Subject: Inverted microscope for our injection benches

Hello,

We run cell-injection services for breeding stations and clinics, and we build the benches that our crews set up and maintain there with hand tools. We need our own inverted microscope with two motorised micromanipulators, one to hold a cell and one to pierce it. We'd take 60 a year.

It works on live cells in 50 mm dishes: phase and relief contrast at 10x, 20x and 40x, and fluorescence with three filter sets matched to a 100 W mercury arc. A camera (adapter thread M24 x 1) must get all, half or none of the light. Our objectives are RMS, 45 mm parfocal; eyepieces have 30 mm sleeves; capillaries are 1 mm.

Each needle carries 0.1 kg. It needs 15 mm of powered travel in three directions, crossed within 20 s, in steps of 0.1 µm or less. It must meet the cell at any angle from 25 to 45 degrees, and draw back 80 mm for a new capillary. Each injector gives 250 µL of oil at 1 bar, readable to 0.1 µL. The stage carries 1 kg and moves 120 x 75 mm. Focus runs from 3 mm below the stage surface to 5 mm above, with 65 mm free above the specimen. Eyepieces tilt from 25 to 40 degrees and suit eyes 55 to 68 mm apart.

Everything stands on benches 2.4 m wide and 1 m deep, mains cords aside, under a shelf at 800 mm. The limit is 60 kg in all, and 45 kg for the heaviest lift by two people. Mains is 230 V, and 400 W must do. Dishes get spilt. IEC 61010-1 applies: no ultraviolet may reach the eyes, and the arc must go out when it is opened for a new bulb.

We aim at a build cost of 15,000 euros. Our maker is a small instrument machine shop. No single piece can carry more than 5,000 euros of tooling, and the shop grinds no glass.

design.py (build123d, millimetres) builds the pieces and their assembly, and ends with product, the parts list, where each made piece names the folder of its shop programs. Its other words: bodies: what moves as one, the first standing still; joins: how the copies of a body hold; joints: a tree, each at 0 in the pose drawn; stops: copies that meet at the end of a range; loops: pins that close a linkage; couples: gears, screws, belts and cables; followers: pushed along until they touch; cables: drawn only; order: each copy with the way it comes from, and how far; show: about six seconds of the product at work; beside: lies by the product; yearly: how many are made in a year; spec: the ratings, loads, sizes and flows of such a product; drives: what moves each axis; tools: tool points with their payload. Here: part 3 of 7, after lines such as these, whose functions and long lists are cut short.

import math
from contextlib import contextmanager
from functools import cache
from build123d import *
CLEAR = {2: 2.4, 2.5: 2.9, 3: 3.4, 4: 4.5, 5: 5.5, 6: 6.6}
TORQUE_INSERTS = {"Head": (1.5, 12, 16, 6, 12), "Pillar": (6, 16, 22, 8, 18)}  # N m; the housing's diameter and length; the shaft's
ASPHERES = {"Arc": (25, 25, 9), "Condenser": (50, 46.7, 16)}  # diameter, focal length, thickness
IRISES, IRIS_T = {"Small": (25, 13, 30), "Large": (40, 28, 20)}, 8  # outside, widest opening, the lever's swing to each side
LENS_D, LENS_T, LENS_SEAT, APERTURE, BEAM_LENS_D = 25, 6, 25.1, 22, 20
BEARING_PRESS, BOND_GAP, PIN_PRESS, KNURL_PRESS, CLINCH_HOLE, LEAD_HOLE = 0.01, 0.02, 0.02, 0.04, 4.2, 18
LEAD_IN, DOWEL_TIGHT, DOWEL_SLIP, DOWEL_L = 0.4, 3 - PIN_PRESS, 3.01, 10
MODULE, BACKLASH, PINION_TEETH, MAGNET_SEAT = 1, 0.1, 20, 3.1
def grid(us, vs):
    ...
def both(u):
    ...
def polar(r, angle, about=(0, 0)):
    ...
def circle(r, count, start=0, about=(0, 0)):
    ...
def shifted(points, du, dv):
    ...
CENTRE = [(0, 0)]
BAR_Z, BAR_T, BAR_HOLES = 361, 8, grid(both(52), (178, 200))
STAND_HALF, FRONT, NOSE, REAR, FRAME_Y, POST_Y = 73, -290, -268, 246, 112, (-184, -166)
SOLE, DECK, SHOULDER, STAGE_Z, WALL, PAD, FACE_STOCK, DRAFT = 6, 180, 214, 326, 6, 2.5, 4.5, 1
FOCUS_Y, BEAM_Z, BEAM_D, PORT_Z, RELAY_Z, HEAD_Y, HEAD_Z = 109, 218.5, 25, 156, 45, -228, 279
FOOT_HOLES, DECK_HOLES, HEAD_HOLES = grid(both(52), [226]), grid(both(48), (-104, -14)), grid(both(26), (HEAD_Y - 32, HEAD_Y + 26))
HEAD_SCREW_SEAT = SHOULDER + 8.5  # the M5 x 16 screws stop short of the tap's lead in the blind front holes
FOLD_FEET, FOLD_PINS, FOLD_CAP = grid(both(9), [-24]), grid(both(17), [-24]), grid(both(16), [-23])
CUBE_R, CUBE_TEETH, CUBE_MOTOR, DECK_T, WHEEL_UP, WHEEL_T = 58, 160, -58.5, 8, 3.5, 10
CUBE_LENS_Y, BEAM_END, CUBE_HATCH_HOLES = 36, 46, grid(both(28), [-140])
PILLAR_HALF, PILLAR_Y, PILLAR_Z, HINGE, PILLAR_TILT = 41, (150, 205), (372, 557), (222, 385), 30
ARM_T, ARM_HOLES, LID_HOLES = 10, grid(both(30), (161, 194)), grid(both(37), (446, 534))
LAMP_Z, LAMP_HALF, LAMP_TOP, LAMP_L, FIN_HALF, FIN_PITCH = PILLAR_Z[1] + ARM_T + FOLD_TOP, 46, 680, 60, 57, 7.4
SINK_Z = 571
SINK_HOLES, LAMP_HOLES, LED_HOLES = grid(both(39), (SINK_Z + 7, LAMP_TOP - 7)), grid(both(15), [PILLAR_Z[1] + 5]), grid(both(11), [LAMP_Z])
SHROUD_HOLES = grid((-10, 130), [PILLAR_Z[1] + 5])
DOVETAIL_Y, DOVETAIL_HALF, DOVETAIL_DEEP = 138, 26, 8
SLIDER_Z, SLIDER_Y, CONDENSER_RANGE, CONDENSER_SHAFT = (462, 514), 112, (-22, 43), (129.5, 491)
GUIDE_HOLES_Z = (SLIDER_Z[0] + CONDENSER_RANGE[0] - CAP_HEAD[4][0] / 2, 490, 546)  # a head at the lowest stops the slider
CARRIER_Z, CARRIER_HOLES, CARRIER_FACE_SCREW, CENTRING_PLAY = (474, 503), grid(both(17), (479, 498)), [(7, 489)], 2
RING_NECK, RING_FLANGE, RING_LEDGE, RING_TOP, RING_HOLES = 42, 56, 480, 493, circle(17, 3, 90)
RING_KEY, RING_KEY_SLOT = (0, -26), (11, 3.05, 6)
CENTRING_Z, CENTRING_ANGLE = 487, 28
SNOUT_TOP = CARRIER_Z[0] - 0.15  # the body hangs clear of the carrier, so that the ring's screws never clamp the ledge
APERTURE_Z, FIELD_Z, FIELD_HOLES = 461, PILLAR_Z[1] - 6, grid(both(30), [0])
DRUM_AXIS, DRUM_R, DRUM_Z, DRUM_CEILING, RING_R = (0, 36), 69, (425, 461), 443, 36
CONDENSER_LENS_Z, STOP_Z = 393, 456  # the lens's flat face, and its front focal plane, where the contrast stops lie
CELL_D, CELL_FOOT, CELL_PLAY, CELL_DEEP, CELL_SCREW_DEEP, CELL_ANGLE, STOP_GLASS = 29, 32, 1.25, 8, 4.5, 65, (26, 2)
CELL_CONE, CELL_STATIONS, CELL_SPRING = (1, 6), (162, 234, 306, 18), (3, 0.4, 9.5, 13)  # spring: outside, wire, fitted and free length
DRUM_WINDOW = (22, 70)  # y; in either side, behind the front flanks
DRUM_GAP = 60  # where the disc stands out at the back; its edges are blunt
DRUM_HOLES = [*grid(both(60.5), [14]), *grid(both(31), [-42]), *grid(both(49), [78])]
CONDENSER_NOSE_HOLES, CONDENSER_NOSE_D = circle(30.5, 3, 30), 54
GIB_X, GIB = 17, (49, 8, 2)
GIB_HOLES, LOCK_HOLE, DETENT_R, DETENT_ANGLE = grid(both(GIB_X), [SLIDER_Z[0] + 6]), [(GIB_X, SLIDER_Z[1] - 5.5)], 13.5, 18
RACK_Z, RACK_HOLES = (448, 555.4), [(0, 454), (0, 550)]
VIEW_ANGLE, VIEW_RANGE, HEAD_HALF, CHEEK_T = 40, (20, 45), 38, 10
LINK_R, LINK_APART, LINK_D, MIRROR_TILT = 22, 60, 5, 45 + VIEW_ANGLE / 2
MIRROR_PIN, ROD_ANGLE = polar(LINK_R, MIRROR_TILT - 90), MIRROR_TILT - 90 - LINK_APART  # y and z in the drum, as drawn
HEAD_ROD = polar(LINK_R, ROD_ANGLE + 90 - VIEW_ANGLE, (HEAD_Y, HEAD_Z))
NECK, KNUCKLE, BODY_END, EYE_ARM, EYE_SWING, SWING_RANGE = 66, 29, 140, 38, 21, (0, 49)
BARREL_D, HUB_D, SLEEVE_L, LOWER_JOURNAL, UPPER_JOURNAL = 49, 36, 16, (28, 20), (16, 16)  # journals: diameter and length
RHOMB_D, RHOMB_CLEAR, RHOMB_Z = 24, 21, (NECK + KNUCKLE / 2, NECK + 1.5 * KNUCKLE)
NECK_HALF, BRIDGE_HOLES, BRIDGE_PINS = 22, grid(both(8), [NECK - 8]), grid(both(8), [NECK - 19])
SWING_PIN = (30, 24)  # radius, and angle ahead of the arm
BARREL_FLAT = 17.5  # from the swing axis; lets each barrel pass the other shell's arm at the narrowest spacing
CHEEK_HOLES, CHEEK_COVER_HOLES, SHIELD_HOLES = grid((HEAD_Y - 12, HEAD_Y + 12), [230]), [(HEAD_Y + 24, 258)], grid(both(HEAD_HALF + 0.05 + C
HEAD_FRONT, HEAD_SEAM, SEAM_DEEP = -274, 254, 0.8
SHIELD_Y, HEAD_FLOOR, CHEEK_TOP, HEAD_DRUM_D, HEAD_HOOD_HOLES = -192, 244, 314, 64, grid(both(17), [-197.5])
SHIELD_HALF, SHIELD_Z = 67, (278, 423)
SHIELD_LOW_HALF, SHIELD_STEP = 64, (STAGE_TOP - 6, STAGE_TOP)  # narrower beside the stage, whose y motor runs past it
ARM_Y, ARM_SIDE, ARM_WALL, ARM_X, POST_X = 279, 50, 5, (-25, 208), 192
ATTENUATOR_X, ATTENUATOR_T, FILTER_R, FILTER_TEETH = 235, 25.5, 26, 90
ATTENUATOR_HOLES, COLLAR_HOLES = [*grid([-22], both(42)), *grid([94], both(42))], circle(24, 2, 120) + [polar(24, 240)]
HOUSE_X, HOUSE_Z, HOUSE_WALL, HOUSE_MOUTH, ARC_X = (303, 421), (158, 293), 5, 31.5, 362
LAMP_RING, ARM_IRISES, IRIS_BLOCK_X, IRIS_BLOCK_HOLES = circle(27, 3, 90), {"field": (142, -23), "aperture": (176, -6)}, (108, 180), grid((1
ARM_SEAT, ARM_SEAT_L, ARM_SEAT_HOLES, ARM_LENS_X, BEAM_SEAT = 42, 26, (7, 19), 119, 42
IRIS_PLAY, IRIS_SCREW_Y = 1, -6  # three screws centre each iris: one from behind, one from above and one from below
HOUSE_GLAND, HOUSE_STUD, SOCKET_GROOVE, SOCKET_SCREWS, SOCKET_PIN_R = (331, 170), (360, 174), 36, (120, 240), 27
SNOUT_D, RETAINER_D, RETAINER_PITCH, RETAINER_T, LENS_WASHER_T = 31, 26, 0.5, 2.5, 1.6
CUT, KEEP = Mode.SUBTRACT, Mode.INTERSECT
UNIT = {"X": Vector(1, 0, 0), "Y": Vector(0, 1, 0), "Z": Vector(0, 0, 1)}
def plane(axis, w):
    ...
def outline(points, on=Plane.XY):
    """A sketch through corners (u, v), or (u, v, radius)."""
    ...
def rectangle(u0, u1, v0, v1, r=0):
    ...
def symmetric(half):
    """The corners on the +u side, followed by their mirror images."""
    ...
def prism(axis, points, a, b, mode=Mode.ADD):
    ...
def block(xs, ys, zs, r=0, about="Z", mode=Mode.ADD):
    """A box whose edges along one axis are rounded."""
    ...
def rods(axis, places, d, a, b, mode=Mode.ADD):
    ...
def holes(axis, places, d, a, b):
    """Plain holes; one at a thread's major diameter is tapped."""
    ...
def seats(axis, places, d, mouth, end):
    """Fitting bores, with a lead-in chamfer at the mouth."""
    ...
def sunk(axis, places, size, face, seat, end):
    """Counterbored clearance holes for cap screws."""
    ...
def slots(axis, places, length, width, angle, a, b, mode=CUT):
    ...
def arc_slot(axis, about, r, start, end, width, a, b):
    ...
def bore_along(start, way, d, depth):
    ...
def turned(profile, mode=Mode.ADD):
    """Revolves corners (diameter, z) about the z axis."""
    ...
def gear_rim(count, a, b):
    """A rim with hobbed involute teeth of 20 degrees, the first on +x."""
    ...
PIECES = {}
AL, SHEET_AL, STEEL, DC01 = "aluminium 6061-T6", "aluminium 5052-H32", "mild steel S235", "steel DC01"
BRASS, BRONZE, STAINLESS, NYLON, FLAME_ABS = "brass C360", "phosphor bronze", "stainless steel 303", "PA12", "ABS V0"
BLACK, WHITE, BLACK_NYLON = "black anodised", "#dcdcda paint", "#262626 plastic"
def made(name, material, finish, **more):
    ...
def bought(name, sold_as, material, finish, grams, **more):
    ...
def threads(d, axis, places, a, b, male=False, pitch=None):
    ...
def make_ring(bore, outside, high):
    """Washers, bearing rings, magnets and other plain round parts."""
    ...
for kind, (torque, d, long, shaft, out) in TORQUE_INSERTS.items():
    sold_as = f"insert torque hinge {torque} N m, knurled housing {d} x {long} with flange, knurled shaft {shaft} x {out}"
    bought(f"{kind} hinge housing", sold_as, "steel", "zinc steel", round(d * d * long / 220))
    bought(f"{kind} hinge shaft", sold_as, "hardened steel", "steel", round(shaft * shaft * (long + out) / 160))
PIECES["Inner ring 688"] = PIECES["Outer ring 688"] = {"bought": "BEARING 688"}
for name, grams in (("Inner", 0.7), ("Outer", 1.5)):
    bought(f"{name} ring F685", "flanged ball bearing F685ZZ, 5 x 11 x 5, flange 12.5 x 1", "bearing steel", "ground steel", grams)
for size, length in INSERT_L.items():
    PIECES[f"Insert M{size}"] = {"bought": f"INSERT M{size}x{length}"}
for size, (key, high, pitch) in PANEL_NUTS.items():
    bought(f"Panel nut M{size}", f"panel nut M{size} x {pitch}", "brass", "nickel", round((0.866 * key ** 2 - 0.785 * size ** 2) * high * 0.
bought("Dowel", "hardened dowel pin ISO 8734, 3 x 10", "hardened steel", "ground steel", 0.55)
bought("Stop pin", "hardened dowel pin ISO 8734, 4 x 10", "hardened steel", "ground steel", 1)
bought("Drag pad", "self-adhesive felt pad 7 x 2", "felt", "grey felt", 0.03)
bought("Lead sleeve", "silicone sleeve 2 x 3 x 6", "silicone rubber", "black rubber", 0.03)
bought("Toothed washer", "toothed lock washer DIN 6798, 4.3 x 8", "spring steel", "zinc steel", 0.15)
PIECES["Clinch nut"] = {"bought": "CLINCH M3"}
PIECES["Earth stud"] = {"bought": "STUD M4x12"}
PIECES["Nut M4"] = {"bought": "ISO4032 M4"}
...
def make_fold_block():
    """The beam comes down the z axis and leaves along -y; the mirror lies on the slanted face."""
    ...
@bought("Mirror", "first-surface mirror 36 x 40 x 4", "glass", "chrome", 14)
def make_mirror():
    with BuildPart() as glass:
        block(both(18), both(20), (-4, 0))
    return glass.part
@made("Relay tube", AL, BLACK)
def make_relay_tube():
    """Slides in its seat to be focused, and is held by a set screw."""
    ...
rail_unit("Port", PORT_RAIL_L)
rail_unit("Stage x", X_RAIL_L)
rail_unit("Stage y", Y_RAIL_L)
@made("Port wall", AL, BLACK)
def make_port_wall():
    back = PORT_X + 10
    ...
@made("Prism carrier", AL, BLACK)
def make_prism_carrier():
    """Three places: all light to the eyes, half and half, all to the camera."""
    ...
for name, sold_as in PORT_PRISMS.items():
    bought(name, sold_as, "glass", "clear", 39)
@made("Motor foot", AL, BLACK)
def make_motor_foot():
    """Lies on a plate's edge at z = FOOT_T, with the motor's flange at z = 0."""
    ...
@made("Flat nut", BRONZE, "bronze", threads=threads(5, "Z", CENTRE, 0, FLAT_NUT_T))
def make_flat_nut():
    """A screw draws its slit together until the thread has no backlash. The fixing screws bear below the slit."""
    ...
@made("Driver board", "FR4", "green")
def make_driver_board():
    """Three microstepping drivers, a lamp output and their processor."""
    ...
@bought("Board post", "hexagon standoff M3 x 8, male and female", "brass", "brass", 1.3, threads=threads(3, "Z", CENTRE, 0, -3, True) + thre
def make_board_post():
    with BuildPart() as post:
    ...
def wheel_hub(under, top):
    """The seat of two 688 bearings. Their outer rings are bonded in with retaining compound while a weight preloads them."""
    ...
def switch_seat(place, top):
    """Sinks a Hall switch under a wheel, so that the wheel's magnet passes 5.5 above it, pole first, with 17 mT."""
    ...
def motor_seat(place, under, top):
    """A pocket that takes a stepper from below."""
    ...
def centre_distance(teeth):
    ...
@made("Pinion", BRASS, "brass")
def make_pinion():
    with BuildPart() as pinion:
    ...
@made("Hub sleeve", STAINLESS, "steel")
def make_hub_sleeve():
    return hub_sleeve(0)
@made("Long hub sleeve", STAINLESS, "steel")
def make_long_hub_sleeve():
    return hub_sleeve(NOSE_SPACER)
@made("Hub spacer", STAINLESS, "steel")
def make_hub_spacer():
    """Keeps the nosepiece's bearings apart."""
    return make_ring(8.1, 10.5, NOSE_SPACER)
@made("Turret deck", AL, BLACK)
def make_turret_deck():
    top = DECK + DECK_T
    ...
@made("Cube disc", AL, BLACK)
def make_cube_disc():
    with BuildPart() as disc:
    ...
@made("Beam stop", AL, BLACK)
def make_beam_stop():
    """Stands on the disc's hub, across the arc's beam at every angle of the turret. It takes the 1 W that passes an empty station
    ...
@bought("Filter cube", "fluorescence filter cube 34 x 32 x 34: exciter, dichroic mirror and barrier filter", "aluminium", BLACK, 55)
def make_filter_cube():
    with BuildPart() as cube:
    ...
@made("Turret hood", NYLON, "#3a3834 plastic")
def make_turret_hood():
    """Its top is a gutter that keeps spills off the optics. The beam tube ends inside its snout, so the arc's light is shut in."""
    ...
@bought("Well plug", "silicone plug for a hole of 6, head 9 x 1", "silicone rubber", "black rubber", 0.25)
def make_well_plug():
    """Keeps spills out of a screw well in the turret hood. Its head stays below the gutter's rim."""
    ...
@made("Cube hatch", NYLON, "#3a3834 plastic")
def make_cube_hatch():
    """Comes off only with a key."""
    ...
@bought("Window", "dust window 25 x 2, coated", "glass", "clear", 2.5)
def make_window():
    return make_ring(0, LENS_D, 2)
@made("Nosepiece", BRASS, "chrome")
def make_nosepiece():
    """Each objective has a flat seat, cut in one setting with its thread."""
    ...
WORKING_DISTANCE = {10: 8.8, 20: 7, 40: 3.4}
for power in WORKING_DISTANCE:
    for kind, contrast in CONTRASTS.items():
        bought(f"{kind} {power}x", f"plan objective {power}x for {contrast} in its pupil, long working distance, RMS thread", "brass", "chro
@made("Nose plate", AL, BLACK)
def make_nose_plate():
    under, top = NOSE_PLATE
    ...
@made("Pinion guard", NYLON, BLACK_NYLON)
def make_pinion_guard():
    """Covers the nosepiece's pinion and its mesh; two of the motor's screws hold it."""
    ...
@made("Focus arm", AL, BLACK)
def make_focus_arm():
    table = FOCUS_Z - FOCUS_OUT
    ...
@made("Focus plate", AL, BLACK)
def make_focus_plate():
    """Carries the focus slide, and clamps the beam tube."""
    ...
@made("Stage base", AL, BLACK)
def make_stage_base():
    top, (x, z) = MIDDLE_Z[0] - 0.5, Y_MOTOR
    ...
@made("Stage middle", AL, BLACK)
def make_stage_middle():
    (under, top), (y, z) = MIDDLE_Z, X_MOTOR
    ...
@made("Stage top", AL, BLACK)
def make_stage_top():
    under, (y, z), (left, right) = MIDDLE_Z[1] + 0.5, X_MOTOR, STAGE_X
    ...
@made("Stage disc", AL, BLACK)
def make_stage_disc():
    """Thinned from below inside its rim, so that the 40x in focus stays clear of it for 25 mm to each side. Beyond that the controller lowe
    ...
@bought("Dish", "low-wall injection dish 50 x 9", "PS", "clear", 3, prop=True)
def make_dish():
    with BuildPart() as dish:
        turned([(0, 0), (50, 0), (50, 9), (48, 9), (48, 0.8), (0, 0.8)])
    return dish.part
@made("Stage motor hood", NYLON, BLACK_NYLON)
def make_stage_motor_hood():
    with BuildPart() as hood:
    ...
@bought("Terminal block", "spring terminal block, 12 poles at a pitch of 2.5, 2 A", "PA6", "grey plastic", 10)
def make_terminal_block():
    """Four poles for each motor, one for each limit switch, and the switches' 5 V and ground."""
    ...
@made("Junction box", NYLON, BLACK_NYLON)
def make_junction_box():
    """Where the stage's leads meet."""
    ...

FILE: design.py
# ---------------------------------------------------------------- pillar, lamp and condenser
@made("Pillar foot", AL, WHITE)
def make_pillar_foot():
    y, z = HINGE
    with BuildPart() as foot:
        block(both(62), (167, REAR), (STAGE_Z, BAR_Z), 4)
        block(both(PILLAR_HALF), (167, REAR), (BAR_Z, PILLAR_Z[0]))
        prism("X", [(y - 11, PILLAR_Z[0]), (y + 11, PILLAR_Z[0]), (y + 11, z + 11, 10), (y - 11, z + 11, 10)], -20, 20)
        block(both(36), (177, REAR - 10), (STAGE_Z, STAGE_Z + 30), 9, mode=CUT)
        for side in both(1):
            seats("X", [HINGE], TORQUE_INSERTS["Pillar"][3] - KNURL_PRESS, side * 20, 0)
        holes("Z", BAR_HOLES, 6, BAR_Z, BAR_Z - 16)
        sunk("Z", FOOT_HOLES, 6, BAR_Z, STAGE_Z + 10, STAGE_Z)
    return foot.part


@made("Pillar", AL, WHITE)
def make_pillar():
    """Upright it stands on its sole, tilted back on its heel."""
    (front, back), (low, top), (y, z) = PILLAR_Y, PILLAR_Z, HINGE
    heel = y + (z - low) * math.tan(math.radians(PILLAR_TILT / 2))
    with BuildPart() as pillar:
        prism("X", [(front, low), (heel, low, z - low), (*polar(20, PILLAR_TILT, (heel, low)), 1), (heel + 17, 400, 6), (back, 432, 12), (back, top), (front, top)], -PILLAR_HALF, PILLAR_HALF)
        block(both(20.1), (y - 16, REAR + 5), (low - 10, z + 18), 5.5, "Y", CUT)
        block(both(32), (front + 12, back + 5), (442, 538), 9, "Y", CUT)
        for side in both(1):
            seats("X", [HINGE], TORQUE_INSERTS["Pillar"][1] - KNURL_PRESS, side * PILLAR_HALF, 0)
        holes("Z", ARM_HOLES, 5, top, top - 14)
        holes("Y", grid(both(14), GUIDE_HOLES_Z), 4, front, front + 12)
        holes("Y", LID_HOLES, 3, back, back - 9)
        holes("X", [(front + 14, 531)], 3, -PILLAR_HALF, 9 - PILLAR_HALF)
    return pillar.part


@made("Pillar lid", SHEET_AL, WHITE)
def make_pillar_lid():
    with BuildPart() as lid:
        block(both(PILLAR_HALF), (PILLAR_Y[1], PILLAR_Y[1] + 2), (440, 540), 3, "Y")
        holes("Y", LID_HOLES, CLEAR[3], PILLAR_Y[1], PILLAR_Y[1] + 2)
    return lid.part


@bought("Cable eye", "screw eye M3, ring 14", "steel", "chrome", 1.5, threads=threads(3, "Z", CENTRE, 0, -6, True))
def make_cable_eye():
    with BuildPart() as eye:
        turned([(0, -6), (3, -6), (3, 0), (5, 0), (5, 1), (0, 1)])
        with Locations(Plane.YZ * Pos(0, 6.8, 0)):
            Torus(5.8, 1)
    return eye.part


@made("Lamp arm", AL, BLACK)
def make_lamp_arm():
    low, top, back = PILLAR_Z[1], PILLAR_Z[1] + ARM_T, PILLAR_Y[1]
    with BuildPart() as arm:
        prism("Z", symmetric([(45, -46, 6), (45, back)]), low, top)
        block(both(30), (50, 125), (low + 3, top), 9, mode=CUT)
        holes("Z", CENTRE, LENS_SEAT, low, top - 1.5)
        holes("Z", CENTRE, APERTURE, low, top)
        holes("Z", FIELD_HOLES, 3, low, top)
        sunk("Z", ARM_HOLES, 5, top, top - 5.5, low)
        sunk("Z", [(x, -y) for x, y in FOLD_CAP], 4, low, low + 4.5, top)
        holes("Y", LAMP_HOLES, 4, back, back - 11)
        for side in both(1):
            holes("X", SHROUD_HOLES, 3, side * 45, side * 37)
    return arm.part

@made("Field stop", AL, BLACK)
def make_field_stop():
    """Holds the field iris, whose lever swings toward the viewer."""
    (outside, opening, swing), low = IRISES["Small"], FIELD_Z - IRIS_T / 2
    with BuildPart() as stop:
        rods("Z", CENTRE, 88, low, PILLAR_Z[1])
        holes("Z", CENTRE, outside + 0.1, low, low + IRIS_T)
        holes("Z", CENTRE, APERTURE - 2, low, PILLAR_Z[1])
        prism("Z", [(y, -x) for x, y in lever_fan(swing, 2.5, 60)], low, FIELD_Z + 2, CUT)
        sunk("Z", FIELD_HOLES, 3, low, low + 4, PILLAR_Z[1])
    return stop.part


@made("Lamp shroud", NYLON, "#e6e6e4 paint")
def make_lamp_shroud():
    low, back = PILLAR_Z[1], PILLAR_Y[1] - 0.3
    with BuildPart() as shroud:
        prism("X", [(-50, low), (back, low), (back, 641), (-3, 641, 4), (-50, 594, 4)], -48, 48)
        prism("Z", symmetric([(48, -50, 9), (48, back)]), low, 641, KEEP)
        with BuildPart(mode=CUT):
            prism("X", [(-47.5, low), (back, low), (back, 638.5), (-2, 638.5), (-47.5, 593)], -45.1, 45.1)
            prism("Z", symmetric([(45.1, -47.5, 6.5), (45.1, back)]), low, 641, KEEP)
        holes("X", SHROUD_HOLES, CLEAR[3], -50, 50)
        holes("Y", grid((-14, 15, 26), [low + 6]), 3, -50, -47)
    return shroud.part


def heat_sink_section():
    """The extrusion's outline and its hollow, in x and z."""
    side = [(LAMP_HALF, SINK_Z)]
    for k in range(13):
        z = SINK_Z + 1.5 + k * FIN_PITCH
        side += [(LAMP_HALF + 4, z - 1 if k == 0 else z), (FIN_HALF, z), (FIN_HALF, z + 3.4), (LAMP_HALF + 4, z + 3.4)]
    hollow = [(32, SINK_Z + 4), (32, SINK_Z + 14), (43, SINK_Z + 14), (43, LAMP_TOP - 14), (32, LAMP_TOP - 14), (32, LAMP_TOP - 4)]
    return symmetric([*side, (LAMP_HALF, 670), (LAMP_HALF, LAMP_TOP)]), symmetric(hollow)


@made("Heat sink", "aluminium 6063-T6", BLACK)
def make_heat_sink():
    outside, hollow = heat_sink_section()
    with BuildPart() as sink:
        prism("Y", outside, 0, LAMP_L)
        prism("Y", hollow, 0, LAMP_L, CUT)
        holes("Y", SINK_HOLES, 3, 0, 10)
        holes("Y", SINK_HOLES, 3, LAMP_L, LAMP_L - 10)
    return sink.part


@made("Lamp plate", SHEET_AL, BLACK)
def make_lamp_plate():
    with BuildPart() as plate:
        block(both(LAMP_HALF), (0, 4), (PILLAR_Z[1], LAMP_TOP), 2, "Y")
        holes("Y", SINK_HOLES, CLEAR[3], 0, 4)
        holes("Y", LAMP_HOLES, CLEAR[4], 0, 4)
        holes("Y", LED_HOLES, 3, 0, 4)
        holes("Y", [(0, LAMP_Z + 22)], 7, 0, 4)
    return plate.part


@made("Lamp back", SHEET_AL, BLACK)
def make_lamp_back():
    with BuildPart() as plate:
        block(both(LAMP_HALF), (0, 2), (SINK_Z, LAMP_TOP), 2, "Y")
        holes("Y", SINK_HOLES, CLEAR[3], 0, 2)
        holes("Y", [(0, LAMP_Z + 22)], 7, 0, 2)
        slots("Y", grid([0], (636, 646, 656, 666)), 50, 4, 0, 0, 2)
    return plate.part


@bought("Lamp", "white LED module 12 V 10 W, 5000 K, with dimmable driver, on a 30 mm aluminium plate", "aluminium", "#f0d860 plastic", 6)
def make_lamp():
    with BuildPart() as lamp:
        block(both(15), both(15), (0, 1.6), 3)
        rods("Z", CENTRE, 12, 1.6, 3.5)
        holes("Z", grid(both(11), [0]), CLEAR[3], 0, 1.6)
    return lamp.part


DOVETAIL_NECK = DOVETAIL_HALF - DOVETAIL_DEEP / math.tan(math.radians(60))


@made("Condenser guide", AL, BLACK)
def make_condenser_guide():
    face, back = DOVETAIL_Y, PILLAR_Y[0]
    with BuildPart() as guide:
        prism("Z", symmetric([(DOVETAIL_HALF - 0.6, face), (DOVETAIL_HALF - 0.6, face + 1.04), (DOVETAIL_NECK, face + DOVETAIL_DEEP), (DOVETAIL_NECK, back)]), 422, PILLAR_Z[1] - 0.5)
        block(both(4.1), (face, face + 8), (400, 600), mode=CUT)
        sunk("Y", grid(both(14), GUIDE_HOLES_Z)[1:], 4, face, face + 5, back)
        holes("Y", [(-14, GUIDE_HOLES_Z[0])], CLEAR[4], face, back)
        holes("Y", RACK_HOLES, 3, face + 8, back)
    return guide.part


RACK_LINE = CONDENSER_SHAFT[0] + MODULE * PINION_TEETH / 2
RACK_RATIO = math.radians(MODULE * PINION_TEETH / 2)  # mm a degree
RACK_GAPS = [CONDENSER_SHAFT[1] + k * math.pi * MODULE for k in range(-9, 17)]


@made("Rack", "free-cutting steel 11SMnPb30", "blackened steel")
def make_rack():
    back, lean = DOVETAIL_Y + 8, math.tan(math.radians(20))
    half = math.pi * MODULE / 4 + BACKLASH / 2
    with BuildPart() as rack:
        block(both(4), (RACK_LINE - MODULE, back), RACK_Z)
        with BuildSketch(plane("X", -4)) as gaps:
            with Locations(*[(RACK_LINE, z) for z in RACK_GAPS]):
                Polygon((-1.1, half + 1.1 * lean), (-1.1, -half - 1.1 * lean), (1.25, 1.25 * lean - half), (1.25, half - 1.25 * lean), align=None)
        extrude(gaps.sketch, 8, dir=UNIT["X"], mode=CUT)
        sunk("Y", RACK_HOLES, 3, DOVETAIL_Y, DOVETAIL_Y + 5.5, back)
    return rack.part


@made("Condenser slider", AL, BLACK)
def make_condenser_slider():
    y, z = CONDENSER_SHAFT
    end, play = DOVETAIL_Y + DOVETAIL_DEEP - 0.5, 0.04
    with BuildPart() as slider:
        block(both(PILLAR_HALF), (SLIDER_Y, end), SLIDER_Z)
        prism("Z", symmetric([(DOVETAIL_HALF + 2 * play, DOVETAIL_Y - play), (DOVETAIL_NECK + 2 * play, DOVETAIL_Y + DOVETAIL_DEEP - play)]), *SLIDER_Z, CUT)
        block((-11, 7), (y - 12, end), (z - 14, z + 14), 4.5, "Y", CUT)
        holes("X", [CONDENSER_SHAFT], 5.04, -PILLAR_HALF, PILLAR_HALF)
        sunk("Y", CARRIER_HOLES, 4, DOVETAIL_Y, SLIDER_Y + 8, SLIDER_Y)
        slots("Y", grid(both(GIB_X), [sum(SLIDER_Z) / 2]), GIB[0] + 0.4, GIB[1] + 0.4, 90, DOVETAIL_Y - GIB[2] - 0.3, DOVETAIL_Y)
        for places, d in ((GIB_HOLES, 4), (LOCK_HOLE, 3)):  # two screws take up the dovetail's play, the third locks it; all press on the gibs
            holes("Y", places, CLEAR[d], SLIDER_Y, DOVETAIL_Y - 10)
            holes("Y", places, d, DOVETAIL_Y - 10, DOVETAIL_Y)
    return slider.part


@made("Gib", "brass C260", "brass")
def make_gib():
    """Lies in a pocket of the slider, and runs greased on the guide's face."""
    with BuildPart() as gib:
        slots("Y", CENTRE, *GIB[:2], 90, -GIB[2], 0, Mode.ADD)
    return gib.part


@made("Condenser shaft", STAINLESS, "steel")
def make_condenser_shaft():
    with BuildPart() as shaft:
        rods("Z", CENTRE, 5, -64, 64)
    return shaft.part


@made("Condenser knob", AL, BLACK)
def make_condenser_knob():
    with BuildPart() as knob:
        turned([(5.02, 0), (16, 0), (16, 35), (28, 35), (29, 35.5), (29, 63), (27, 64), (0, 64), (0, 24), (5.02, 24)])
        holes("Z", circle(16.8, 12, 15), 6.4, 35, 64)
        holes("X", [(0, 12)], 4, 0, 9)
    return knob.part


PIECES["Wave washer 5"] = {"bought": "DIN137 M5"}  # set to 80 N, the two drag the knobs with 0.15 N m
PLUNGER = "ball plunger M5 x 12, slot, steel, 6 to 12 N, with thread lock"


@bought("Detent body", PLUNGER, "mild steel", "blackened steel", 1.4, threads=threads(5, "Z", CENTRE, -12, 0, True))
def make_detent_body():
    with BuildPart() as body:
        turned([(0, -12), (5, -12), (5, -0.4), (4.2, 0), (2.92, 0), (2.92, -0.18), (3.1, -0.18), (3.1, -7.4), (0, -7.4)])
        block(both(3), both(0.4), (-12, -11.1), mode=CUT)
    return body.part


@bought("Detent ball", PLUNGER, "hardened steel", "hardened steel", 0.11)
def make_detent_ball():
    with BuildPart() as ball:
        with Locations((0, 0, -0.7)):
            Sphere(1.5)
    return ball.part


CENTRING_D = 8  # thread, M
CENTRING_L = 22  # body length, without the nose
CENTRING_NOSE = 3.5  # pin diameter
CENTRING_S = 3  # stroke; the nose stands out as far
CENTRING_SLOT = 1.2  # screwdriver slot's width; 0 with a hexagon socket
CENTRING_HEX = 0  # hexagon socket across flats; 0 with a slot
CENTRING_DEEP = 1.5  # depth of the slot or socket
SPRING_PLUNGER = "spring plunger M8 x 22, pin, slot, steel, 10 to 38 N"
bought("Centring body", SPRING_PLUNGER, "mild steel", "blackened steel", 5.38, threads=threads(CENTRING_D, "Z", CENTRE, -CENTRING_L, 0, True))
bought("Centring pin", SPRING_PLUNGER, "hardened steel", "hardened steel", 0.533)


def make_centring_body():
    lip = 0.15 * CENTRING_D
    with BuildPart() as body:
        with Locations((0, 0, -CENTRING_L / 2)):
            Cylinder(CENTRING_D / 2, CENTRING_L)
        chamfer(body.edges().filter_by(GeomType.CIRCLE), 0.1 * CENTRING_D)
        with Locations((0, 0, -lip / 2)):
            Cylinder(CENTRING_NOSE / 2 + 0.05, lip, mode=Mode.SUBTRACT)
        with Locations((0, 0, -lip - 0.35 * CENTRING_L)):
            Cylinder(CENTRING_NOSE / 2 + 0.08 * CENTRING_D, 0.7 * CENTRING_L, mode=Mode.SUBTRACT)  # room for the spring
        if CENTRING_SLOT:
            with Locations((0, 0, CENTRING_DEEP / 2 - CENTRING_L)):
                Box(2 * CENTRING_D, CENTRING_SLOT, CENTRING_DEEP, mode=Mode.SUBTRACT)
        else:
            with BuildSketch(Plane.XY.offset(-CENTRING_L)):
                RegularPolygon(CENTRING_HEX / 2, 6, major_radius=False)
            extrude(amount=CENTRING_DEEP, mode=Mode.SUBTRACT)
    return body.part


def make_centring_pin():
    lip = 0.15 * CENTRING_D
    with BuildPart() as pin:
        with Locations((0, 0, (CENTRING_S - lip) / 2)):
            Cylinder(CENTRING_NOSE / 2, CENTRING_S + lip)
        fillet(pin.edges().filter_by(GeomType.CIRCLE).sort_by(Axis.Z)[-1], 0.42 * CENTRING_NOSE)
        with Locations((0, 0, -lip - 0.1 * CENTRING_D - 0.01)):
            Cylinder(CENTRING_NOSE / 2 + 0.07 * CENTRING_D, 0.2 * CENTRING_D + 0.02)  # the collar, stops under the lip
    return pin.part


CONTRAST_STOPS = {"Light ring": "phase annulus on glass, for the 10x, 20x and 40x", **{f"Relief slit {power}x": f"modulation contrast slit on glass, for the {power}x" for power in WORKING_DISTANCE}}
for name, sold_as in CONTRAST_STOPS.items():
    bought(name, f"{sold_as}, {STOP_GLASS[0]} x {STOP_GLASS[1]}", "glass", "#222222 clear", 2.7)
CENTRING_WAYS = [Vector(*polar(1, 270 + angle)) for angle in both(CENTRING_ANGLE)]
DISC_TOP = DRUM_CEILING - WHEEL_UP
CELL_H = STOP_Z - DISC_TOP + CELL_DEEP


def cell_radius(deep):
    """Of a cell's cone, that far under the disc's top."""
    low, top = CELL_CONE
    return (CELL_FOOT + (CELL_D - CELL_FOOT) * (CELL_DEEP - deep - low) / (top - low)) / 2


CELL_SPRING_END = cell_radius(CELL_SCREW_DEEP + CELL_SPRING[0] / 2)


@made("Ring cell", AL, BLACK)
def make_ring_cell():
    """Lifts a contrast stop into the condenser's focal plane. The screws bear on its cone and hold it down"""
    (low, top), (d, thick) = CELL_CONE, STOP_GLASS
    with BuildPart() as cell:
        turned([(d - 2, 0), (CELL_FOOT, 0), (CELL_FOOT, low), (CELL_D, top), (CELL_D, CELL_H), (d + 0.1, CELL_H), (d + 0.1, CELL_H - thick), (d - 2, CELL_H - thick)])
    return cell.part


@made("Cell spring", "stainless steel 304", "steel")
def make_cell_spring():
    """Presses with 4 N."""
    outside, wire, fitted, _ = CELL_SPRING
    return make_ring(outside - 2 * wire, outside, fitted)


@made("Condenser carrier", AL, BLACK)
def make_condenser_carrier():
    """The condenser's ring lies greased on its ledge. Two centring screws push it against a spring plunger, and a dowel keeps it from turning."""
    (low, top), middle = CARRIER_Z, Vector(0, 0, CENTRING_Z)
    with BuildPart() as carrier:
        prism("Z", symmetric([(46, -62, 3), (89, -14, 4), (89, 14, 4), (PILLAR_HALF, 78, 20), (PILLAR_HALF, SLIDER_Y)]), low, top)
        holes("Z", CENTRE, RING_NECK + 2 * CENTRING_PLAY, low, top)
        holes("Z", CENTRE, RING_FLANGE + 2 * CENTRING_PLAY, RING_LEDGE, top)
        holes("Z", [RING_KEY], DOWEL_TIGHT, RING_LEDGE, low)
        for side in both(1):
            prism("Z", [(side * 34, -40, 6.5), (side * 48, -53, 6.5), (side * 85, -12, 6.5), (side * 85, 12, 6.5), (side * 34, 79, 6.5)], low, top - 3, CUT)
        block(both(30), (42, 96), (low, top - 3), 7, mode=CUT)
        block(both(42), (-63, -61), (481, 497), 3.5, "Y", CUT)
        holes("Y", CARRIER_FACE_SCREW, 4, -61, -52)
        holes("Y", CARRIER_HOLES, 4, SLIDER_Y, SLIDER_Y - 12)
        holes("Y", [(0, CENTRING_Z)], CENTRING_D, 44, 20)
        holes("Y", [(0, CENTRING_Z)], 9, SLIDER_Y, 90)
        for way in CENTRING_WAYS:
            bore_along(middle + way * 44, way, CLEAR[6], 35)
            with Locations(Plane(middle + way * 44, z_dir=-way)):
                Cone(CLEAR[6] / 2, 0, CLEAR[6] / 2 / math.tan(math.radians(59)), align=(Align.CENTER, Align.CENTER, Align.MIN), mode=CUT)
            bore_along(middle, way, 3, 44)
    return carrier.part


@made("Condenser ring", BRASS, "chrome")
def make_condenser_ring():
    """Its flange and the condenser's body shut the carrier's ledge in between them, so the condenser can neither drop nor tip. Its slot takes the dowel"""
    with BuildPart() as ring:
        turned([(26, SNOUT_TOP), (RING_NECK, SNOUT_TOP), (RING_NECK, RING_LEDGE), (RING_FLANGE, RING_LEDGE), (RING_FLANGE, RING_TOP), (26, RING_TOP)])
        slots("Z", [(0, -RING_FLANGE / 2)], *RING_KEY_SLOT[:2], 90, RING_LEDGE, RING_LEDGE + RING_KEY_SLOT[2])
        holes("Z", RING_HOLES, CLEAR[3], SNOUT_TOP, RING_TOP)
    return ring.part


def drum_plate(low, top):
    """The outline of the condenser's turret, with its snout toward the viewer."""
    with BuildPart() as plate:
        rods("Z", [DRUM_AXIS], 2 * DRUM_R, low, top)
        prism("Z", symmetric([(20, -54, 20), (39, -46, 6), (39, 0)]), low, top)
        fillet([e for e in plate.edges().filter_by(Axis.Z) if -25 < e.center().Y < -15], 8.5)
        block(both(70), (90, 110), (low, top), mode=CUT)
    return plate.part


@made("Condenser body", AL, BLACK)
def make_condenser_body():
    """The aperture iris lies above the stops, its lever in the snout's slot. A finger turns the disc through a window in either side;
    through the two ports in front a key centres the stop that is in the light."""
    (low, top), ceiling, (outside, opening, _) = DRUM_Z, DRUM_CEILING, IRISES["Large"]
    inner, outer = (2 * RING_R + side * (CELL_D + 4) for side in both(1))
    with BuildPart() as body:
        add(drum_plate(low, top))
        prism("Z", symmetric([(20, -54, 20), (39, -46, 6), (39, 32, 6)]), top, SNOUT_TOP)
        holes("Z", [DRUM_AXIS], 120, low, ceiling)
        block(both(DRUM_GAP / 2), (DRUM_AXIS[1], DRUM_AXIS[1] + DRUM_R), (low, ceiling), mode=CUT)
        with BuildSketch(plane("Z", ceiling)) as channel_for_cells:
            with Locations(DRUM_AXIS):
                Circle(outer / 2)
                Circle(inner / 2, mode=CUT)
        extrude(channel_for_cells.sketch, STOP_Z + 1 - ceiling, mode=CUT)
        holes("Z", CENTRE, outside + 0.1, low, APERTURE_Z + IRIS_T / 2)
        block(both(23), (-47, -8), (low, APERTURE_Z + IRIS_T / 2), 8.5, mode=CUT)
        slots("Y", [(0, APERTURE_Z)], 46, 4.2, 0, -55, -42)
        for side in both(1):
            block((side * 36, side * 90), DRUM_WINDOW, (low, ceiling), 8.5, mode=CUT)
            bore_along((0, 0, DISC_TOP - CELL_SCREW_DEEP), Vector(*polar(1, 270 + side * CELL_ANGLE)), 5.5, 60)
        block(both(18), (-55, -53.4), (low + 6, CARRIER_Z[0] - 5), 2.5, "Y", CUT)
        holes("Z", CENTRE, opening, low, SNOUT_TOP)
        holes("Z", [DRUM_AXIS], 5, ceiling, top - 1.5)
        holes("Z", DRUM_HOLES, 3, low, low + 9)
        holes("Z", RING_HOLES, 3, SNOUT_TOP, APERTURE_Z + IRIS_T / 2)
        holes("Z", [polar(DETENT_R, DETENT_ANGLE, DRUM_AXIS)], 5, ceiling, top)
    return body.part

@made("Condenser disc", AL, BLACK)
def make_condenser_disc():
    """Five places: bright field, the phase ring, and a relief slit for each power. z runs downward from its top."""
    places = [polar(RING_R, angle) for angle in CELL_STATIONS]
    with BuildPart() as disc:
        rods("Z", CENTRE, 117, 0, WHEEL_T)
        wheel_hub(0, WHEEL_T)
        holes("Z", [polar(RING_R, 90)], 30, 0, WHEEL_T)
        holes("Z", places, CELL_FOOT - 4, 0, WHEEL_T)
        holes("Z", places, CELL_FOOT + 2 * CELL_PLAY, 0, CELL_DEEP)
        for angle, place in zip(CELL_STATIONS, places):
            middle, outward = Vector(*place, CELL_SCREW_DEEP), Vector(*polar(1, angle))
            bore_along(middle - outward * (CELL_SPRING_END + CELL_SPRING[2]), outward, CELL_SPRING[0] + 0.2, 50)
            for way in [Vector(*polar(1, angle + turn)) for turn in both(CELL_ANGLE)]:
                bore_along(middle, way, 3, 40)
        holes("Z", circle(DETENT_R, 5, -DETENT_ANGLE), 2.4, 0, WHEEL_T)
        holes("Z", circle(60.7, 30), 6.4, 0, WHEEL_T)
    return disc.part


@made("Condenser floor", SHEET_AL, BLACK)
def make_condenser_floor():
    low = DRUM_Z[0]
    with BuildPart() as floor:
        add(drum_plate(low - 4, low))
        holes("Z", CENTRE, CONDENSER_NOSE_D + 0.3, low - 4, low)
        holes("Z", DRUM_HOLES + CONDENSER_NOSE_HOLES, CLEAR[3], low - 4, low)
    return floor.part


@made("Condenser nose", AL, BLACK)
def make_condenser_nose():
    """Racked up 39, it stands 73 above the specimen, and its lens images the field iris there at an aperture of 0.3."""
    outside, seat, lens = CONDENSER_NOSE_D, ASPHERES["Condenser"][0] + 0.1, CONDENSER_LENS_Z - DRUM_Z[0] + 4
    with BuildPart() as nose:
        turned([(seat, 3.5), (outside - 1, 3.5), (outside, 3), (outside, 0), (68, 0), (68, -6), (outside, -6), (outside, lens), (outside - 3, lens - 2), (seat - 3, lens - 2), (seat - 3, lens), (seat, lens)])
        holes("Z", CONDENSER_NOSE_HOLES, 3, 0, -6)
    return nose.part


# ---------------------------------------------------------------- viewing head
@made("Head base", AL, BLACK)
def make_head_base():
    """Its front wall comes within 0.3 of the drum."""
    half, top = HEAD_HALF + 0.05, HEAD_FLOOR
    with BuildPart() as base:
        prism("X", [(HEAD_FRONT, SHOULDER), (SHIELD_Y, SHOULDER), (SHIELD_Y, top), (-251, top, 8.5), (-251, 256), (-256, 262.4), (-265, 268), (-270, 268), (HEAD_FRONT, HEAD_SEAM + 1)], -half, half)
        prism("X", [(HEAD_FRONT + SEAM_DEEP, HEAD_SEAM), *[(HEAD_FRONT, HEAD_SEAM + z) for z in both(SEAM_DEEP)]], -half, half, CUT)
        holes("Z", [(0, HEAD_Y)], LENS_SEAT, top, top - 8)
        holes("Z", [(0, HEAD_Y)], APERTURE, top, SHOULDER)
        sunk("Z", HEAD_HOLES, 5, 270, HEAD_SCREW_SEAT, SHOULDER)
        holes("Z", HEAD_HOOD_HOLES, 3, top, top - 9)
        for side in both(1):
            holes("X", CHEEK_HOLES, 4, side * half, side * (half - 11))
    return base.part


@made("Head cheek", AL, BLACK)
def make_head_cheek():
    axis = (HEAD_Y, HEAD_Z)
    with BuildPart() as cheek:
        prism("X", [(-258, SHOULDER + 2, 2), (SHIELD_Y, SHOULDER + 2), (SHIELD_Y, CHEEK_TOP, 2), (-226, CHEEK_TOP, 10), (-254, 290, 10)], 0, CHEEK_T)
        for face in (0, CHEEK_T):
            seats("X", [axis], TORQUE_INSERTS["Head"][1] - KNURL_PRESS, face, CHEEK_T / 2)
        holes("X", [HEAD_ROD], LINK_D + BOND_GAP, 0, CHEEK_T)
        holes("X", CHEEK_HOLES, CLEAR[4], 0, CHEEK_T)
        holes("X", CHEEK_COVER_HOLES, 4, 0, CHEEK_T)
        holes("Y", [(CHEEK_T / 2, z) for _, z in SHIELD_HOLES[:2]], 3, SHIELD_Y, SHIELD_Y - 9)
    return cheek.part


@made("Head hood", NYLON, BLACK_NYLON)
def make_head_hood():
    """The head's back and roof, between the cheeks. Its lip follows the drum at 0.3; it lifts out when the mirror is to be cleaned"""
    half, back = HEAD_HALF - 0.2, SHIELD_Y - 0.2
    with BuildPart() as hood:
        block(both(half), (back - 2.5, back), (HEAD_FLOOR, CHEEK_TOP))
        block(both(half), (HEAD_Y + 4.5, back), (CHEEK_TOP - 2.5, CHEEK_TOP))
        block(both(half), (HEAD_Y + 4.5, HEAD_Y + 15), (HEAD_Z + 24, CHEEK_TOP))
        holes("X", [(HEAD_Y, HEAD_Z)], HEAD_DRUM_D + 0.6, -half, half)
        rods("Z", HEAD_HOOD_HOLES, 9, HEAD_FLOOR, CHEEK_TOP)
        sunk("Z", HEAD_HOOD_HOLES, 3, CHEEK_TOP, HEAD_FLOOR + 4, HEAD_FLOOR)
    return hood.part


bought("Head rod", "ground shaft 5 h6 x 96", "stainless steel 420", "ground steel", 14.6)
bought("Mirror pin", "ground shaft 5 h6 x 76", "stainless steel 420", "ground steel", 11.6)
bought("Wave washer 16", "wave washer 16.4 x 28, preloads 100 N", "spring steel", "blackened steel", 1.5, flexible=True)


@made("Mirror cradle", AL, BLACK)
def make_mirror_cradle():
    """The mirror's face lies on z = 0; the slot points at the pin."""
    pin, lean = (0, -LINK_R), 180 - LINK_APART / 2
    near, far = (2 * LINK_R * math.sin(math.radians(LINK_APART + VIEW_ANGLE - v) / 2) for v in VIEW_RANGE[::-1])
    with BuildPart() as cradle:
        prism("X", [(12, -4), (12, -8, 2), (4.5, -15, 6), (4.5, -28, 4), (-4, -28, 4), (-33, -11, 4), (-29, -1, 1), (-25, -1, 1), (-22.5, -4, 2.2)], -12, 12)
        seats("X", [pin], LINK_D - PIN_PRESS, 12, -12)
        slots("X", [polar((near + far) / 2, lean, pin)], far - near + LINK_D + 1, LINK_D + 0.04, lean, -12, 12)
    return cradle.part


@made("Right cheek cover", NYLON, WHITE)
def make_right_cheek_cover():
    inner, back = HEAD_HALF + 0.4, SHIELD_Y - 0.3
    rows = [(SHOULDER + 0.3, 70, -276, 9), (246, 68.5, -274, 9), (290, 65, -265, 8), (328, 62, -240, 6)]  # height, outside, front, corner
    with BuildPart() as cover:
        loft([outline([(inner, front), (outer, front, r), (outer, back), (inner, back)], plane("Z", z)) for z, outer, front, r in rows])
        prism("Y", [(inner - 1, 299), (57, 313), (59, 330), (inner - 1, 330)], -280, -236, CUT)
        prism("X", [(-260, SHOULDER), (back + 1, SHOULDER), (back + 1, 316), (-227, 316), (-256, 291)], inner - 1, inner + CHEEK_T + 0.2, CUT)
        prism("X", [(-256, SHOULDER), (back - 4, SHOULDER), (back - 4, 246), (-214, 246), (-214, 300), (-240, 300), (-254, 286)], inner, 60, CUT)
        sunk("X", CHEEK_COVER_HOLES, 4, 72, 56, inner)
        holes("Y", [(50, 232)], 8, -278, -274)
    return cover.part


@made("Left cheek cover", NYLON, WHITE)
def make_left_cheek_cover():
    with BuildPart() as cover:
        add(mirror(make_right_cheek_cover(), Plane.YZ, mode=Mode.PRIVATE))
    return cover.part


@made("Shield", "acrylic", "#6b3d10 clear plastic")
def make_shield():
    """Amber: keeps stray ultraviolet from the eyes."""
    (low, top), (below, above) = SHIELD_Z, SHIELD_STEP
    with BuildPart() as shield:
        prism("Y", symmetric([(SHIELD_LOW_HALF, low, 6), (SHIELD_LOW_HALF, below, 6), (SHIELD_HALF, above, 6), (SHIELD_HALF, top, 6)]), SHIELD_Y, SHIELD_Y + 3)
        holes("Y", SHIELD_HOLES, CLEAR[3], SHIELD_Y, SHIELD_Y + 3)
    return shield.part


def swing_ends():
    return [SWING_PIN[1] - a for a in SWING_RANGE[::-1]]


@made("Head drum", AL, BLACK)
def make_head_drum():
    """Tilts about x; the line of sight is z. The ends of its curved slots stop it on the rod. Its front lip is cut back to 11.5 from the beam at the lowest tilt."""
    with BuildPart() as drum:
        rods("X", CENTRE, HEAD_DRUM_D, -HEAD_HALF, HEAD_HALF)
        prism("X", rectangle(-NECK_HALF, NECK_HALF, 0, NECK), -HEAD_HALF, HEAD_HALF)
        fillet([e for e in drum.edges().filter_by(Axis.X) if 20 < e.center().Z < 26], 8)
        seats("Z", CENTRE, LOWER_JOURNAL[0], NECK, NECK - LOWER_JOURNAL[1] - 1)
        holes("Y", BRIDGE_HOLES, 4, NECK_HALF, NECK_HALF - 7.5)
        seats("Y", BRIDGE_PINS, DOWEL_TIGHT, NECK_HALF, NECK_HALF - 6)
        holes("Z", CENTRE, APERTURE, NECK, 0)
        block(both(24), both(40), (-40, -2), mode=CUT)
        block(both(24), (-14, 20), (-3, 20.5), 6.5, mode=CUT)
        block(both(14), (-40, 0), (-3, 1.5), mode=CUT)
        block(both(14), (-29.5, 0), (-3, 7.5), 6.5, mode=CUT)
        arc_slot("X", (0, 0), LINK_R, *[ROD_ANGLE + v - VIEW_ANGLE for v in VIEW_RANGE], LINK_D + 0.1, -HEAD_HALF, HEAD_HALF)
        holes("X", [MIRROR_PIN], LINK_D + 0.03, -HEAD_HALF, HEAD_HALF)
        first, last = swing_ends()
        arc_slot("Z", (0, 0), SWING_PIN[0], first, last, 4.1, NECK - 4, NECK)
        arc_slot("Z", (0, 0), SWING_PIN[0], 180 - last, 180 - first, 4.1, NECK - 4, NECK)
        for side in both(1):
            seats("X", CENTRE, TORQUE_INSERTS["Head"][3] - KNURL_PRESS, side * HEAD_HALF, 0)
    return drum.part


HUB_TOP = NECK + 2 * KNUCKLE


@made("Binocular bridge", AL, "#6a6a6c anodised")
def make_binocular_bridge():
    """Dowelled to the drum's neck. It bears the upper journal, and presses both shells together through a wave washer."""
    back, top = NECK_HALF + 9, 160
    with BuildPart() as bridge:
        block(both(13), (NECK_HALF, back), (NECK - 26, top))
        prism("Z", symmetric([(11, 10), (13, NECK_HALF), (13, back)]), HUB_TOP + 0.6, top)
        rods("Z", CENTRE, HUB_D - 2, HUB_TOP + 0.6, top)
        fillet([e for e in bridge.edges().filter_by(Axis.Z) if 11 < e.center().Y < 14], 8.5)
        seats("Z", CENTRE, UPPER_JOURNAL[0], HUB_TOP + 0.6, HUB_TOP + UPPER_JOURNAL[1] + 2)
        sunk("Y", BRIDGE_HOLES, 4, back, back - 4, NECK_HALF)
        seats("Y", BRIDGE_PINS, DOWEL_SLIP, back, NECK_HALF)
    return bridge.part


for name, face in (("Splitter rhomb", "a 50 : 50 splitter"), ("Plain rhomb", "silvered")):
    bought(name, f"rhomboid prism, offset {EYE_ARM}, clear aperture {RHOMB_CLEAR}, first face {face}, in a blackened tube of {RHOMB_D}", "glass", BLACK, 70)
bought("Path glass", "plane glass rod 22 x 21, coated", "glass", "clear", 20)  # gives the left eye as much glass as the right
RHOMB_END, RHOMB_FLAT = -11.5, 11


@cache
def make_rhomb(splitter):
    """Light enters from below on the axis and leaves upward under the eyepiece; the splitter also passes half of it straight on."""
    with BuildPart() as rhomb:
        rods("X", CENTRE, RHOMB_D, RHOMB_END, EYE_ARM + 21.3)
        holes("Z", CENTRE, RHOMB_CLEAR, -RHOMB_D, -RHOMB_CLEAR / 2)
        holes("Z", [(EYE_ARM, 0)] + CENTRE * splitter, RHOMB_CLEAR, RHOMB_CLEAR / 2, RHOMB_D)
        for side in both(1):
            block((EYE_ARM + 11, EYE_ARM + 18), (side * RHOMB_FLAT, side * RHOMB_D), both(RHOMB_D), mode=CUT)
    return rhomb.part


def prism_shell(level):
    """One half of the binocular, its eyepiece on +x. level 0: the lower hub, whose hollow journal runs in the drum; 1: the upper, whose journal runs in the bridge."""
    low, top, middle = NECK + (0.02, 0.4)[level], BODY_END, RHOMB_Z[level]
    hub = (middle - KNUCKLE / 2 + 0.02, middle + KNUCKLE / 2)
    with BuildPart() as shell:
        rods("Z", [(EYE_ARM, 0)], BARREL_D, low, top)
        chamfer(shell.edges().group_by(Axis.Z)[-1], 3)
        holes("Z", CENTRE, HUB_D + 1, low, top)
        block((0, BARREL_FLAT), (-BARREL_D / 2, 0), (low, top), mode=CUT)
        with BuildSketch(plane("Z", hub[0])) as arm:
            Circle(HUB_D / 2)
            with Locations((EYE_ARM, 0)):
                Circle(BARREL_D / 2)
            fillet([v for v in arm.vertices() if abs(v.Y) > 1], 12)
        extrude(arm.sketch, hub[1] - hub[0], dir=UNIT["Z"])
        if level == 0:
            rods("Z", CENTRE, LOWER_JOURNAL[0] - 0.03, hub[0] - LOWER_JOURNAL[1], hub[0])
            holes("Z", CENTRE, RHOMB_CLEAR, hub[0] - LOWER_JOURNAL[1], hub[1])
        else:
            rods("Z", CENTRE, UPPER_JOURNAL[0] - 0.03, hub[1], hub[1] + UPPER_JOURNAL[1])
            holes("Z", CENTRE, RHOMB_CLEAR, hub[0], middle)
        holes("Z", [(EYE_ARM, 0)], 30.03, top, top - SLEEVE_L - 0.2)  # eyepiece sleeve 30, F8
        holes("Z", [(EYE_ARM, 0)], 22.1, top, middle)
        holes("X", [(0, middle)], RHOMB_D + BOND_GAP, RHOMB_END, EYE_ARM + BARREL_D)
        holes("X", [(0, top - SLEEVE_L / 2)], 3, EYE_ARM, EYE_ARM + BARREL_D)
        holes("Y", [(EYE_ARM + 14.5, middle)], 3, 0, BARREL_D)  # its screw clocks the prism by a flat
        seats("Z", [polar(*SWING_PIN)], 4 - PIN_PRESS, low, NECK + 7)
    return shell.part


@made("Right prism shell", AL, BLACK)
def make_right_prism_shell():
    return prism_shell(1)


@made("Left prism shell", AL, BLACK)
def make_left_prism_shell():
    right_handed = prism_shell(0)
    with BuildPart() as shell:
        add(mirror(right_handed, Plane.YZ, mode=Mode.PRIVATE))
    return shell.part


EYEPIECE = "wide-field eyepiece 10x / 22, sleeve 30, with dioptre ring and eye cup"


@bought("Eyepiece", EYEPIECE, "aluminium", "black rubber", 110)
def make_eyepiece():
    with BuildPart() as eyepiece:
        turned([(22, -SLEEVE_L), (30, -SLEEVE_L), (30, 0), (35, 0), (35, 3), (39, 3), (39, 10), (36, 10), (36, 13), (39, 13), (39, 24), (35, 24), (35, 28), (38, 28), (38, 42), (44, 46), (44, 52), (42, 53), (29, 53), (26, 48), (25.1, 48), (25.1, 43), (22, 43)])
    return eyepiece.part


@bought("Eye lens", EYEPIECE, "glass", "clear", 8)
def make_eye_lens():
    return optic(LENS_T - 1.5, LENS_T)


# ---------------------------------------------------------------- fluorescence arm
# The arc lens gathers at an aperture of 0.36. Two arm lenses image the arc on the aperture iris and make the beam parallel again, 18 wide.
# Two beam lenses carry the field iris's image on to the cube lens's front focal plane, so it is sharp on the specimen; 8 of its opening fill the view.
# The cube lens brings the beam to the objective within 60 mrad, which lights a field of 24
ARM_FRONT = ARM_Y - ARM_SIDE / 2
FLANGE_HOLES = grid([0], both(18))
IRIS_XS = [x for x, _ in ARM_IRISES.values()]


@made("Beam tube", AL, BLACK)
def make_beam_tube():
    """Runs from its flange on the arm, through the rear frame, into the turret hood's snout. A beam lens lies in each end."""
    long, seat, bore = ARM_FRONT - BEAM_END, BEAM_LENS_D + 0.1, BEAM_LENS_D - 2
    with BuildPart() as tube:
        turned([(seat, 0), (48, 0), (48, 4), (BEAM_D - 0.06, 4), (BEAM_D - 0.06, long - 0.5), (BEAM_D - 1, long),
                (seat, long), (seat, long - BEAM_SEAT), (bore, long - BEAM_SEAT), (bore, BEAM_SEAT), (seat, BEAM_SEAT)])
        holes("Z", FLANGE_HOLES, CLEAR[3], 0, 4)
    return tube.part


@made("Arm tube", "aluminium 6063-T6", BLACK)
def make_arm_tube():
    half, inner = ARM_SIDE / 2, ARM_SIDE / 2 - ARM_WALL
    with BuildPart() as tube:
        block(ARM_X, both(half), both(half))
        block(ARM_X, both(inner), both(inner), mode=CUT)
        holes("Y", CENTRE, APERTURE, -half, -inner)
        holes("Y", FLANGE_HOLES, 3, -half, -inner)
        slots("Y", grid(IRIS_XS, [0]), 36, 4.2, 90, -half, -inner)
        holes("Z", grid(IRIS_XS, [IRIS_SCREW_Y]), CLEAR[3], -half, half)  # to the irises' centring screws
        holes("Y", grid(IRIS_XS, [0]), CLEAR[3], half, inner)
        holes("X", CENTRE, ARM_SEAT, ARM_X[1], ARM_X[1] - ARM_SEAT_L - 0.5)  # machined for the collar
        holes("Z", [(POST_X, 0)], 4, -half, -inner)
        holes("Z", [(ARM_X[0] + 6, 0)], 4, half, inner)
        holes("Y", IRIS_BLOCK_HOLES + [(ARM_X[1] - x, 0) for x in ARM_SEAT_HOLES], CLEAR[4], half, inner)
    return tube.part


@made("Iris block", AL, BLACK)
def make_iris_block():
    """Lies on the arm's back wall, with the aperture iris, the field iris and the second arm lens."""
    inner, (left, right) = ARM_SIDE / 2 - ARM_WALL, IRIS_BLOCK_X
    with BuildPart() as cell:
        block(IRIS_BLOCK_X, (0.6 - inner, inner), both(inner - 0.6))
        holes("X", CENTRE, LENS_SEAT, left, ARM_LENS_X)
        holes("X", CENTRE, IRISES["Small"][0] + 2 * IRIS_PLAY, right, ARM_IRISES["field"][0] - IRIS_T / 2)
        holes("X", CENTRE, APERTURE, left, right)
        slots("Y", grid(IRIS_XS, [0]), 30, 4.2, 90, -inner, -9.5)
        holes("Z", grid(IRIS_XS, [IRIS_SCREW_Y]), 3, -inner, inner)
        holes("Y", grid(IRIS_XS, [0]), 3, inner, 0)
        holes("Y", IRIS_BLOCK_HOLES, 4, inner, 0)
    return cell.part


@made("Arm cap", AL, BLACK)
def make_arm_cap():
    inner = ARM_SIDE / 2 - ARM_WALL - 0.1
    with BuildPart() as cap:
        block(both(ARM_SIDE / 2), both(ARM_SIDE / 2), (-3, 0), 1)
        block(both(inner), both(inner), (0, -ARM_X[0] - ROD_MIRROR_BELOW + 2), 2)
        holes("Z", CENTRE, ROD_MIRROR_D + 0.1, -ARM_X[0] - ROD_MIRROR_BELOW, 20)
    return cap.part


@made("Arm post", AL, BLACK)
def make_arm_post():
    long = BEAM_Z - ARM_SIDE / 2 - 2
    with BuildPart() as post:
        turned([(0, -long), (14, -long), (14, 0), (4, 0), (4, -11), (0, -11)])
    return post.part


@made("Arm collar", AL, BLACK)
def make_arm_collar():
    """Its spigot fits the arm's machined seat, where two screws key it."""
    long, fit = ATTENUATOR_X - ARM_X[1], ARM_SEAT - 0.04
    end = long + ARM_SEAT_L
    with BuildPart() as collar:
        turned([(LENS_SEAT, 0), (67, 0), (68, 0.5), (68, long - 0.5), (67, long), (fit, long), (fit, end - 0.5), (fit - 1, end), (APERTURE, end), (APERTURE, 7), (LENS_SEAT, 7)])
        holes("Z", [(x, -y) for x, y in COLLAR_HOLES], 4, 0, 12)
        holes("Y", [(0, long + z) for z in ARM_SEAT_HOLES], 4, ARM_SEAT, 0)
    return collar.part


FILTER_AXIS, FILTER_MAGNET, FILTER_LEAD = (FILTER_R, 0), polar(40.5, 240), (-16, DECK_T + 3)
FILTER_SWITCH, = shifted([FILTER_MAGNET], *FILTER_AXIS)
FILTER_PINION = (FILTER_R + centre_distance(FILTER_TEETH), 0)
FILTER_HOOD_HOLES = grid([FILTER_PINION[0] - 9], both(30))


@made("Attenuator case", AL, BLACK)
def make_attenuator_case():
    """x is upward, z along the beam toward the lamp."""
    with BuildPart() as case:
        block((-31, 103), both(50), (0, ATTENUATOR_T), 5)
        holes("Z", [FILTER_AXIS], 96, DECK_T, ATTENUATOR_T)
        block((55, 100), both(20), (DECK_T, ATTENUATOR_T), 4.5, mode=CUT)
        block((-29, 0), both(28), (DECK_T, ATTENUATOR_T), 4.5, mode=CUT)
        motor_seat(FILTER_PINION, 0, DECK_T)
        holes("Z", CENTRE, APERTURE, 0, DECK_T)
        holes("Z", [FILTER_AXIS], 5, 0, DECK_T)
        sunk("Z", COLLAR_HOLES, 4, DECK_T, 3.5, 0)
        holes("Z", ATTENUATOR_HOLES, 3, ATTENUATOR_T, ATTENUATOR_T - 9)
        holes("Z", FILTER_HOOD_HOLES, 3, 0, 9)
        switch_seat(FILTER_SWITCH, DECK_T)
        holes("X", [FILTER_LEAD], CLEAR[2.5], -31, -28)
    return case.part


@made("Filter wheel", AL, BLACK)
def make_filter_wheel():
    with BuildPart() as wheel:
        rods("Z", CENTRE, MODULE * (FILTER_TEETH - 4), 0, WHEEL_T)
        wheel_hub(0, WHEEL_T)
        holes("Z", circle(FILTER_R, 6), 18, 0, WHEEL_T)
        holes("Z", circle(FILTER_R, 6), 20.1, WHEEL_T - 3, WHEEL_T)
        holes("Z", [FILTER_MAGNET], MAGNET_SEAT, 0, WHEEL_T)
        gear_rim(FILTER_TEETH, 0, WHEEL_T)
    return wheel.part


bought("Filter", "neutral density filter 20 x 2", "glass", "#555555 clear", 1.6)
bought("Shutter disc", "blackened aluminium blank 20 x 2", "aluminium", BLACK, 1.7)
SOCKET_HOLES = circle(26, 3, 180)


@made("Attenuator lid", SHEET_AL, BLACK)
def make_attenuator_lid():
    with BuildPart() as lid:
        block((-31, 103), both(50), (0, 2), 5)
        holes("Z", CENTRE, APERTURE, 0, 2)
        holes("Z", ATTENUATOR_HOLES + SOCKET_HOLES, CLEAR[3], 0, 2)
    return lid.part


@made("Attenuator hood", NYLON, BLACK_NYLON)
def make_attenuator_hood():
    with BuildPart() as hood:
        block((38, 103), both(42), (-36, 0), 6)
        block((40, 101), both(40), (-34, 0), 4, mode=CUT)
        rods("Z", FILTER_HOOD_HOLES, 10, -35, 0)
        sunk("Z", FILTER_HOOD_HOLES, 3, -36, -4, 0)
        holes("Y", [(81, -18)], 7, -38, -43)
    return hood.part


SOCKET_L = 19


@made("Lamp socket", AL, BLACK)
def make_lamp_socket():
    with BuildPart() as socket:
        turned([(APERTURE, 0), (66, 0), (66, SOCKET_L + 4), (65, SOCKET_L + 4.5), (40, SOCKET_L + 4.5), (40, 12), (APERTURE, 12)])
        holes("Z", SOCKET_HOLES, 3, 0, 9)
        holes("X", [(0, SOCKET_L)], 5, 0, 34)
        for angle in SOCKET_SCREWS:
            bore_along((0, 0, SOCKET_L), Vector(*polar(1, angle)), 4, 34)
        seats("Z", [(-SOCKET_PIN_R, 0)], DOWEL_TIGHT, SOCKET_L + 4.5, SOCKET_L - 2)
    return socket.part


ARC_LENS_Z = HOUSE_X[0] - ARC_X + 19  # the lens's flat face lies 19 from the arc


RETAINER_ROOM = LENS_WASHER_T + RETAINER_T + 1  # from the glass to the mouth of its snout
bought("Retaining ring", "threaded retaining ring M26 x 0.5, bore 23, with two slots", "aluminium", BLACK, 0.8, threads=threads(RETAINER_D, "Z", CENTRE, 0, RETAINER_T, True, RETAINER_PITCH))
bought("Lens washer", "wave washer 23 x 25, stainless, 2.4 high, preloads 20 N at 1.6", "stainless spring steel 301", "steel", 0.2, flexible=True)


@cache
def make_retaining_ring():
    with BuildPart() as ring:
        add(make_ring(23, RETAINER_D, RETAINER_T))
        block(both(RETAINER_D), both(0.6), (RETAINER_T - 0.8, RETAINER_T), mode=CUT)
    return ring.part
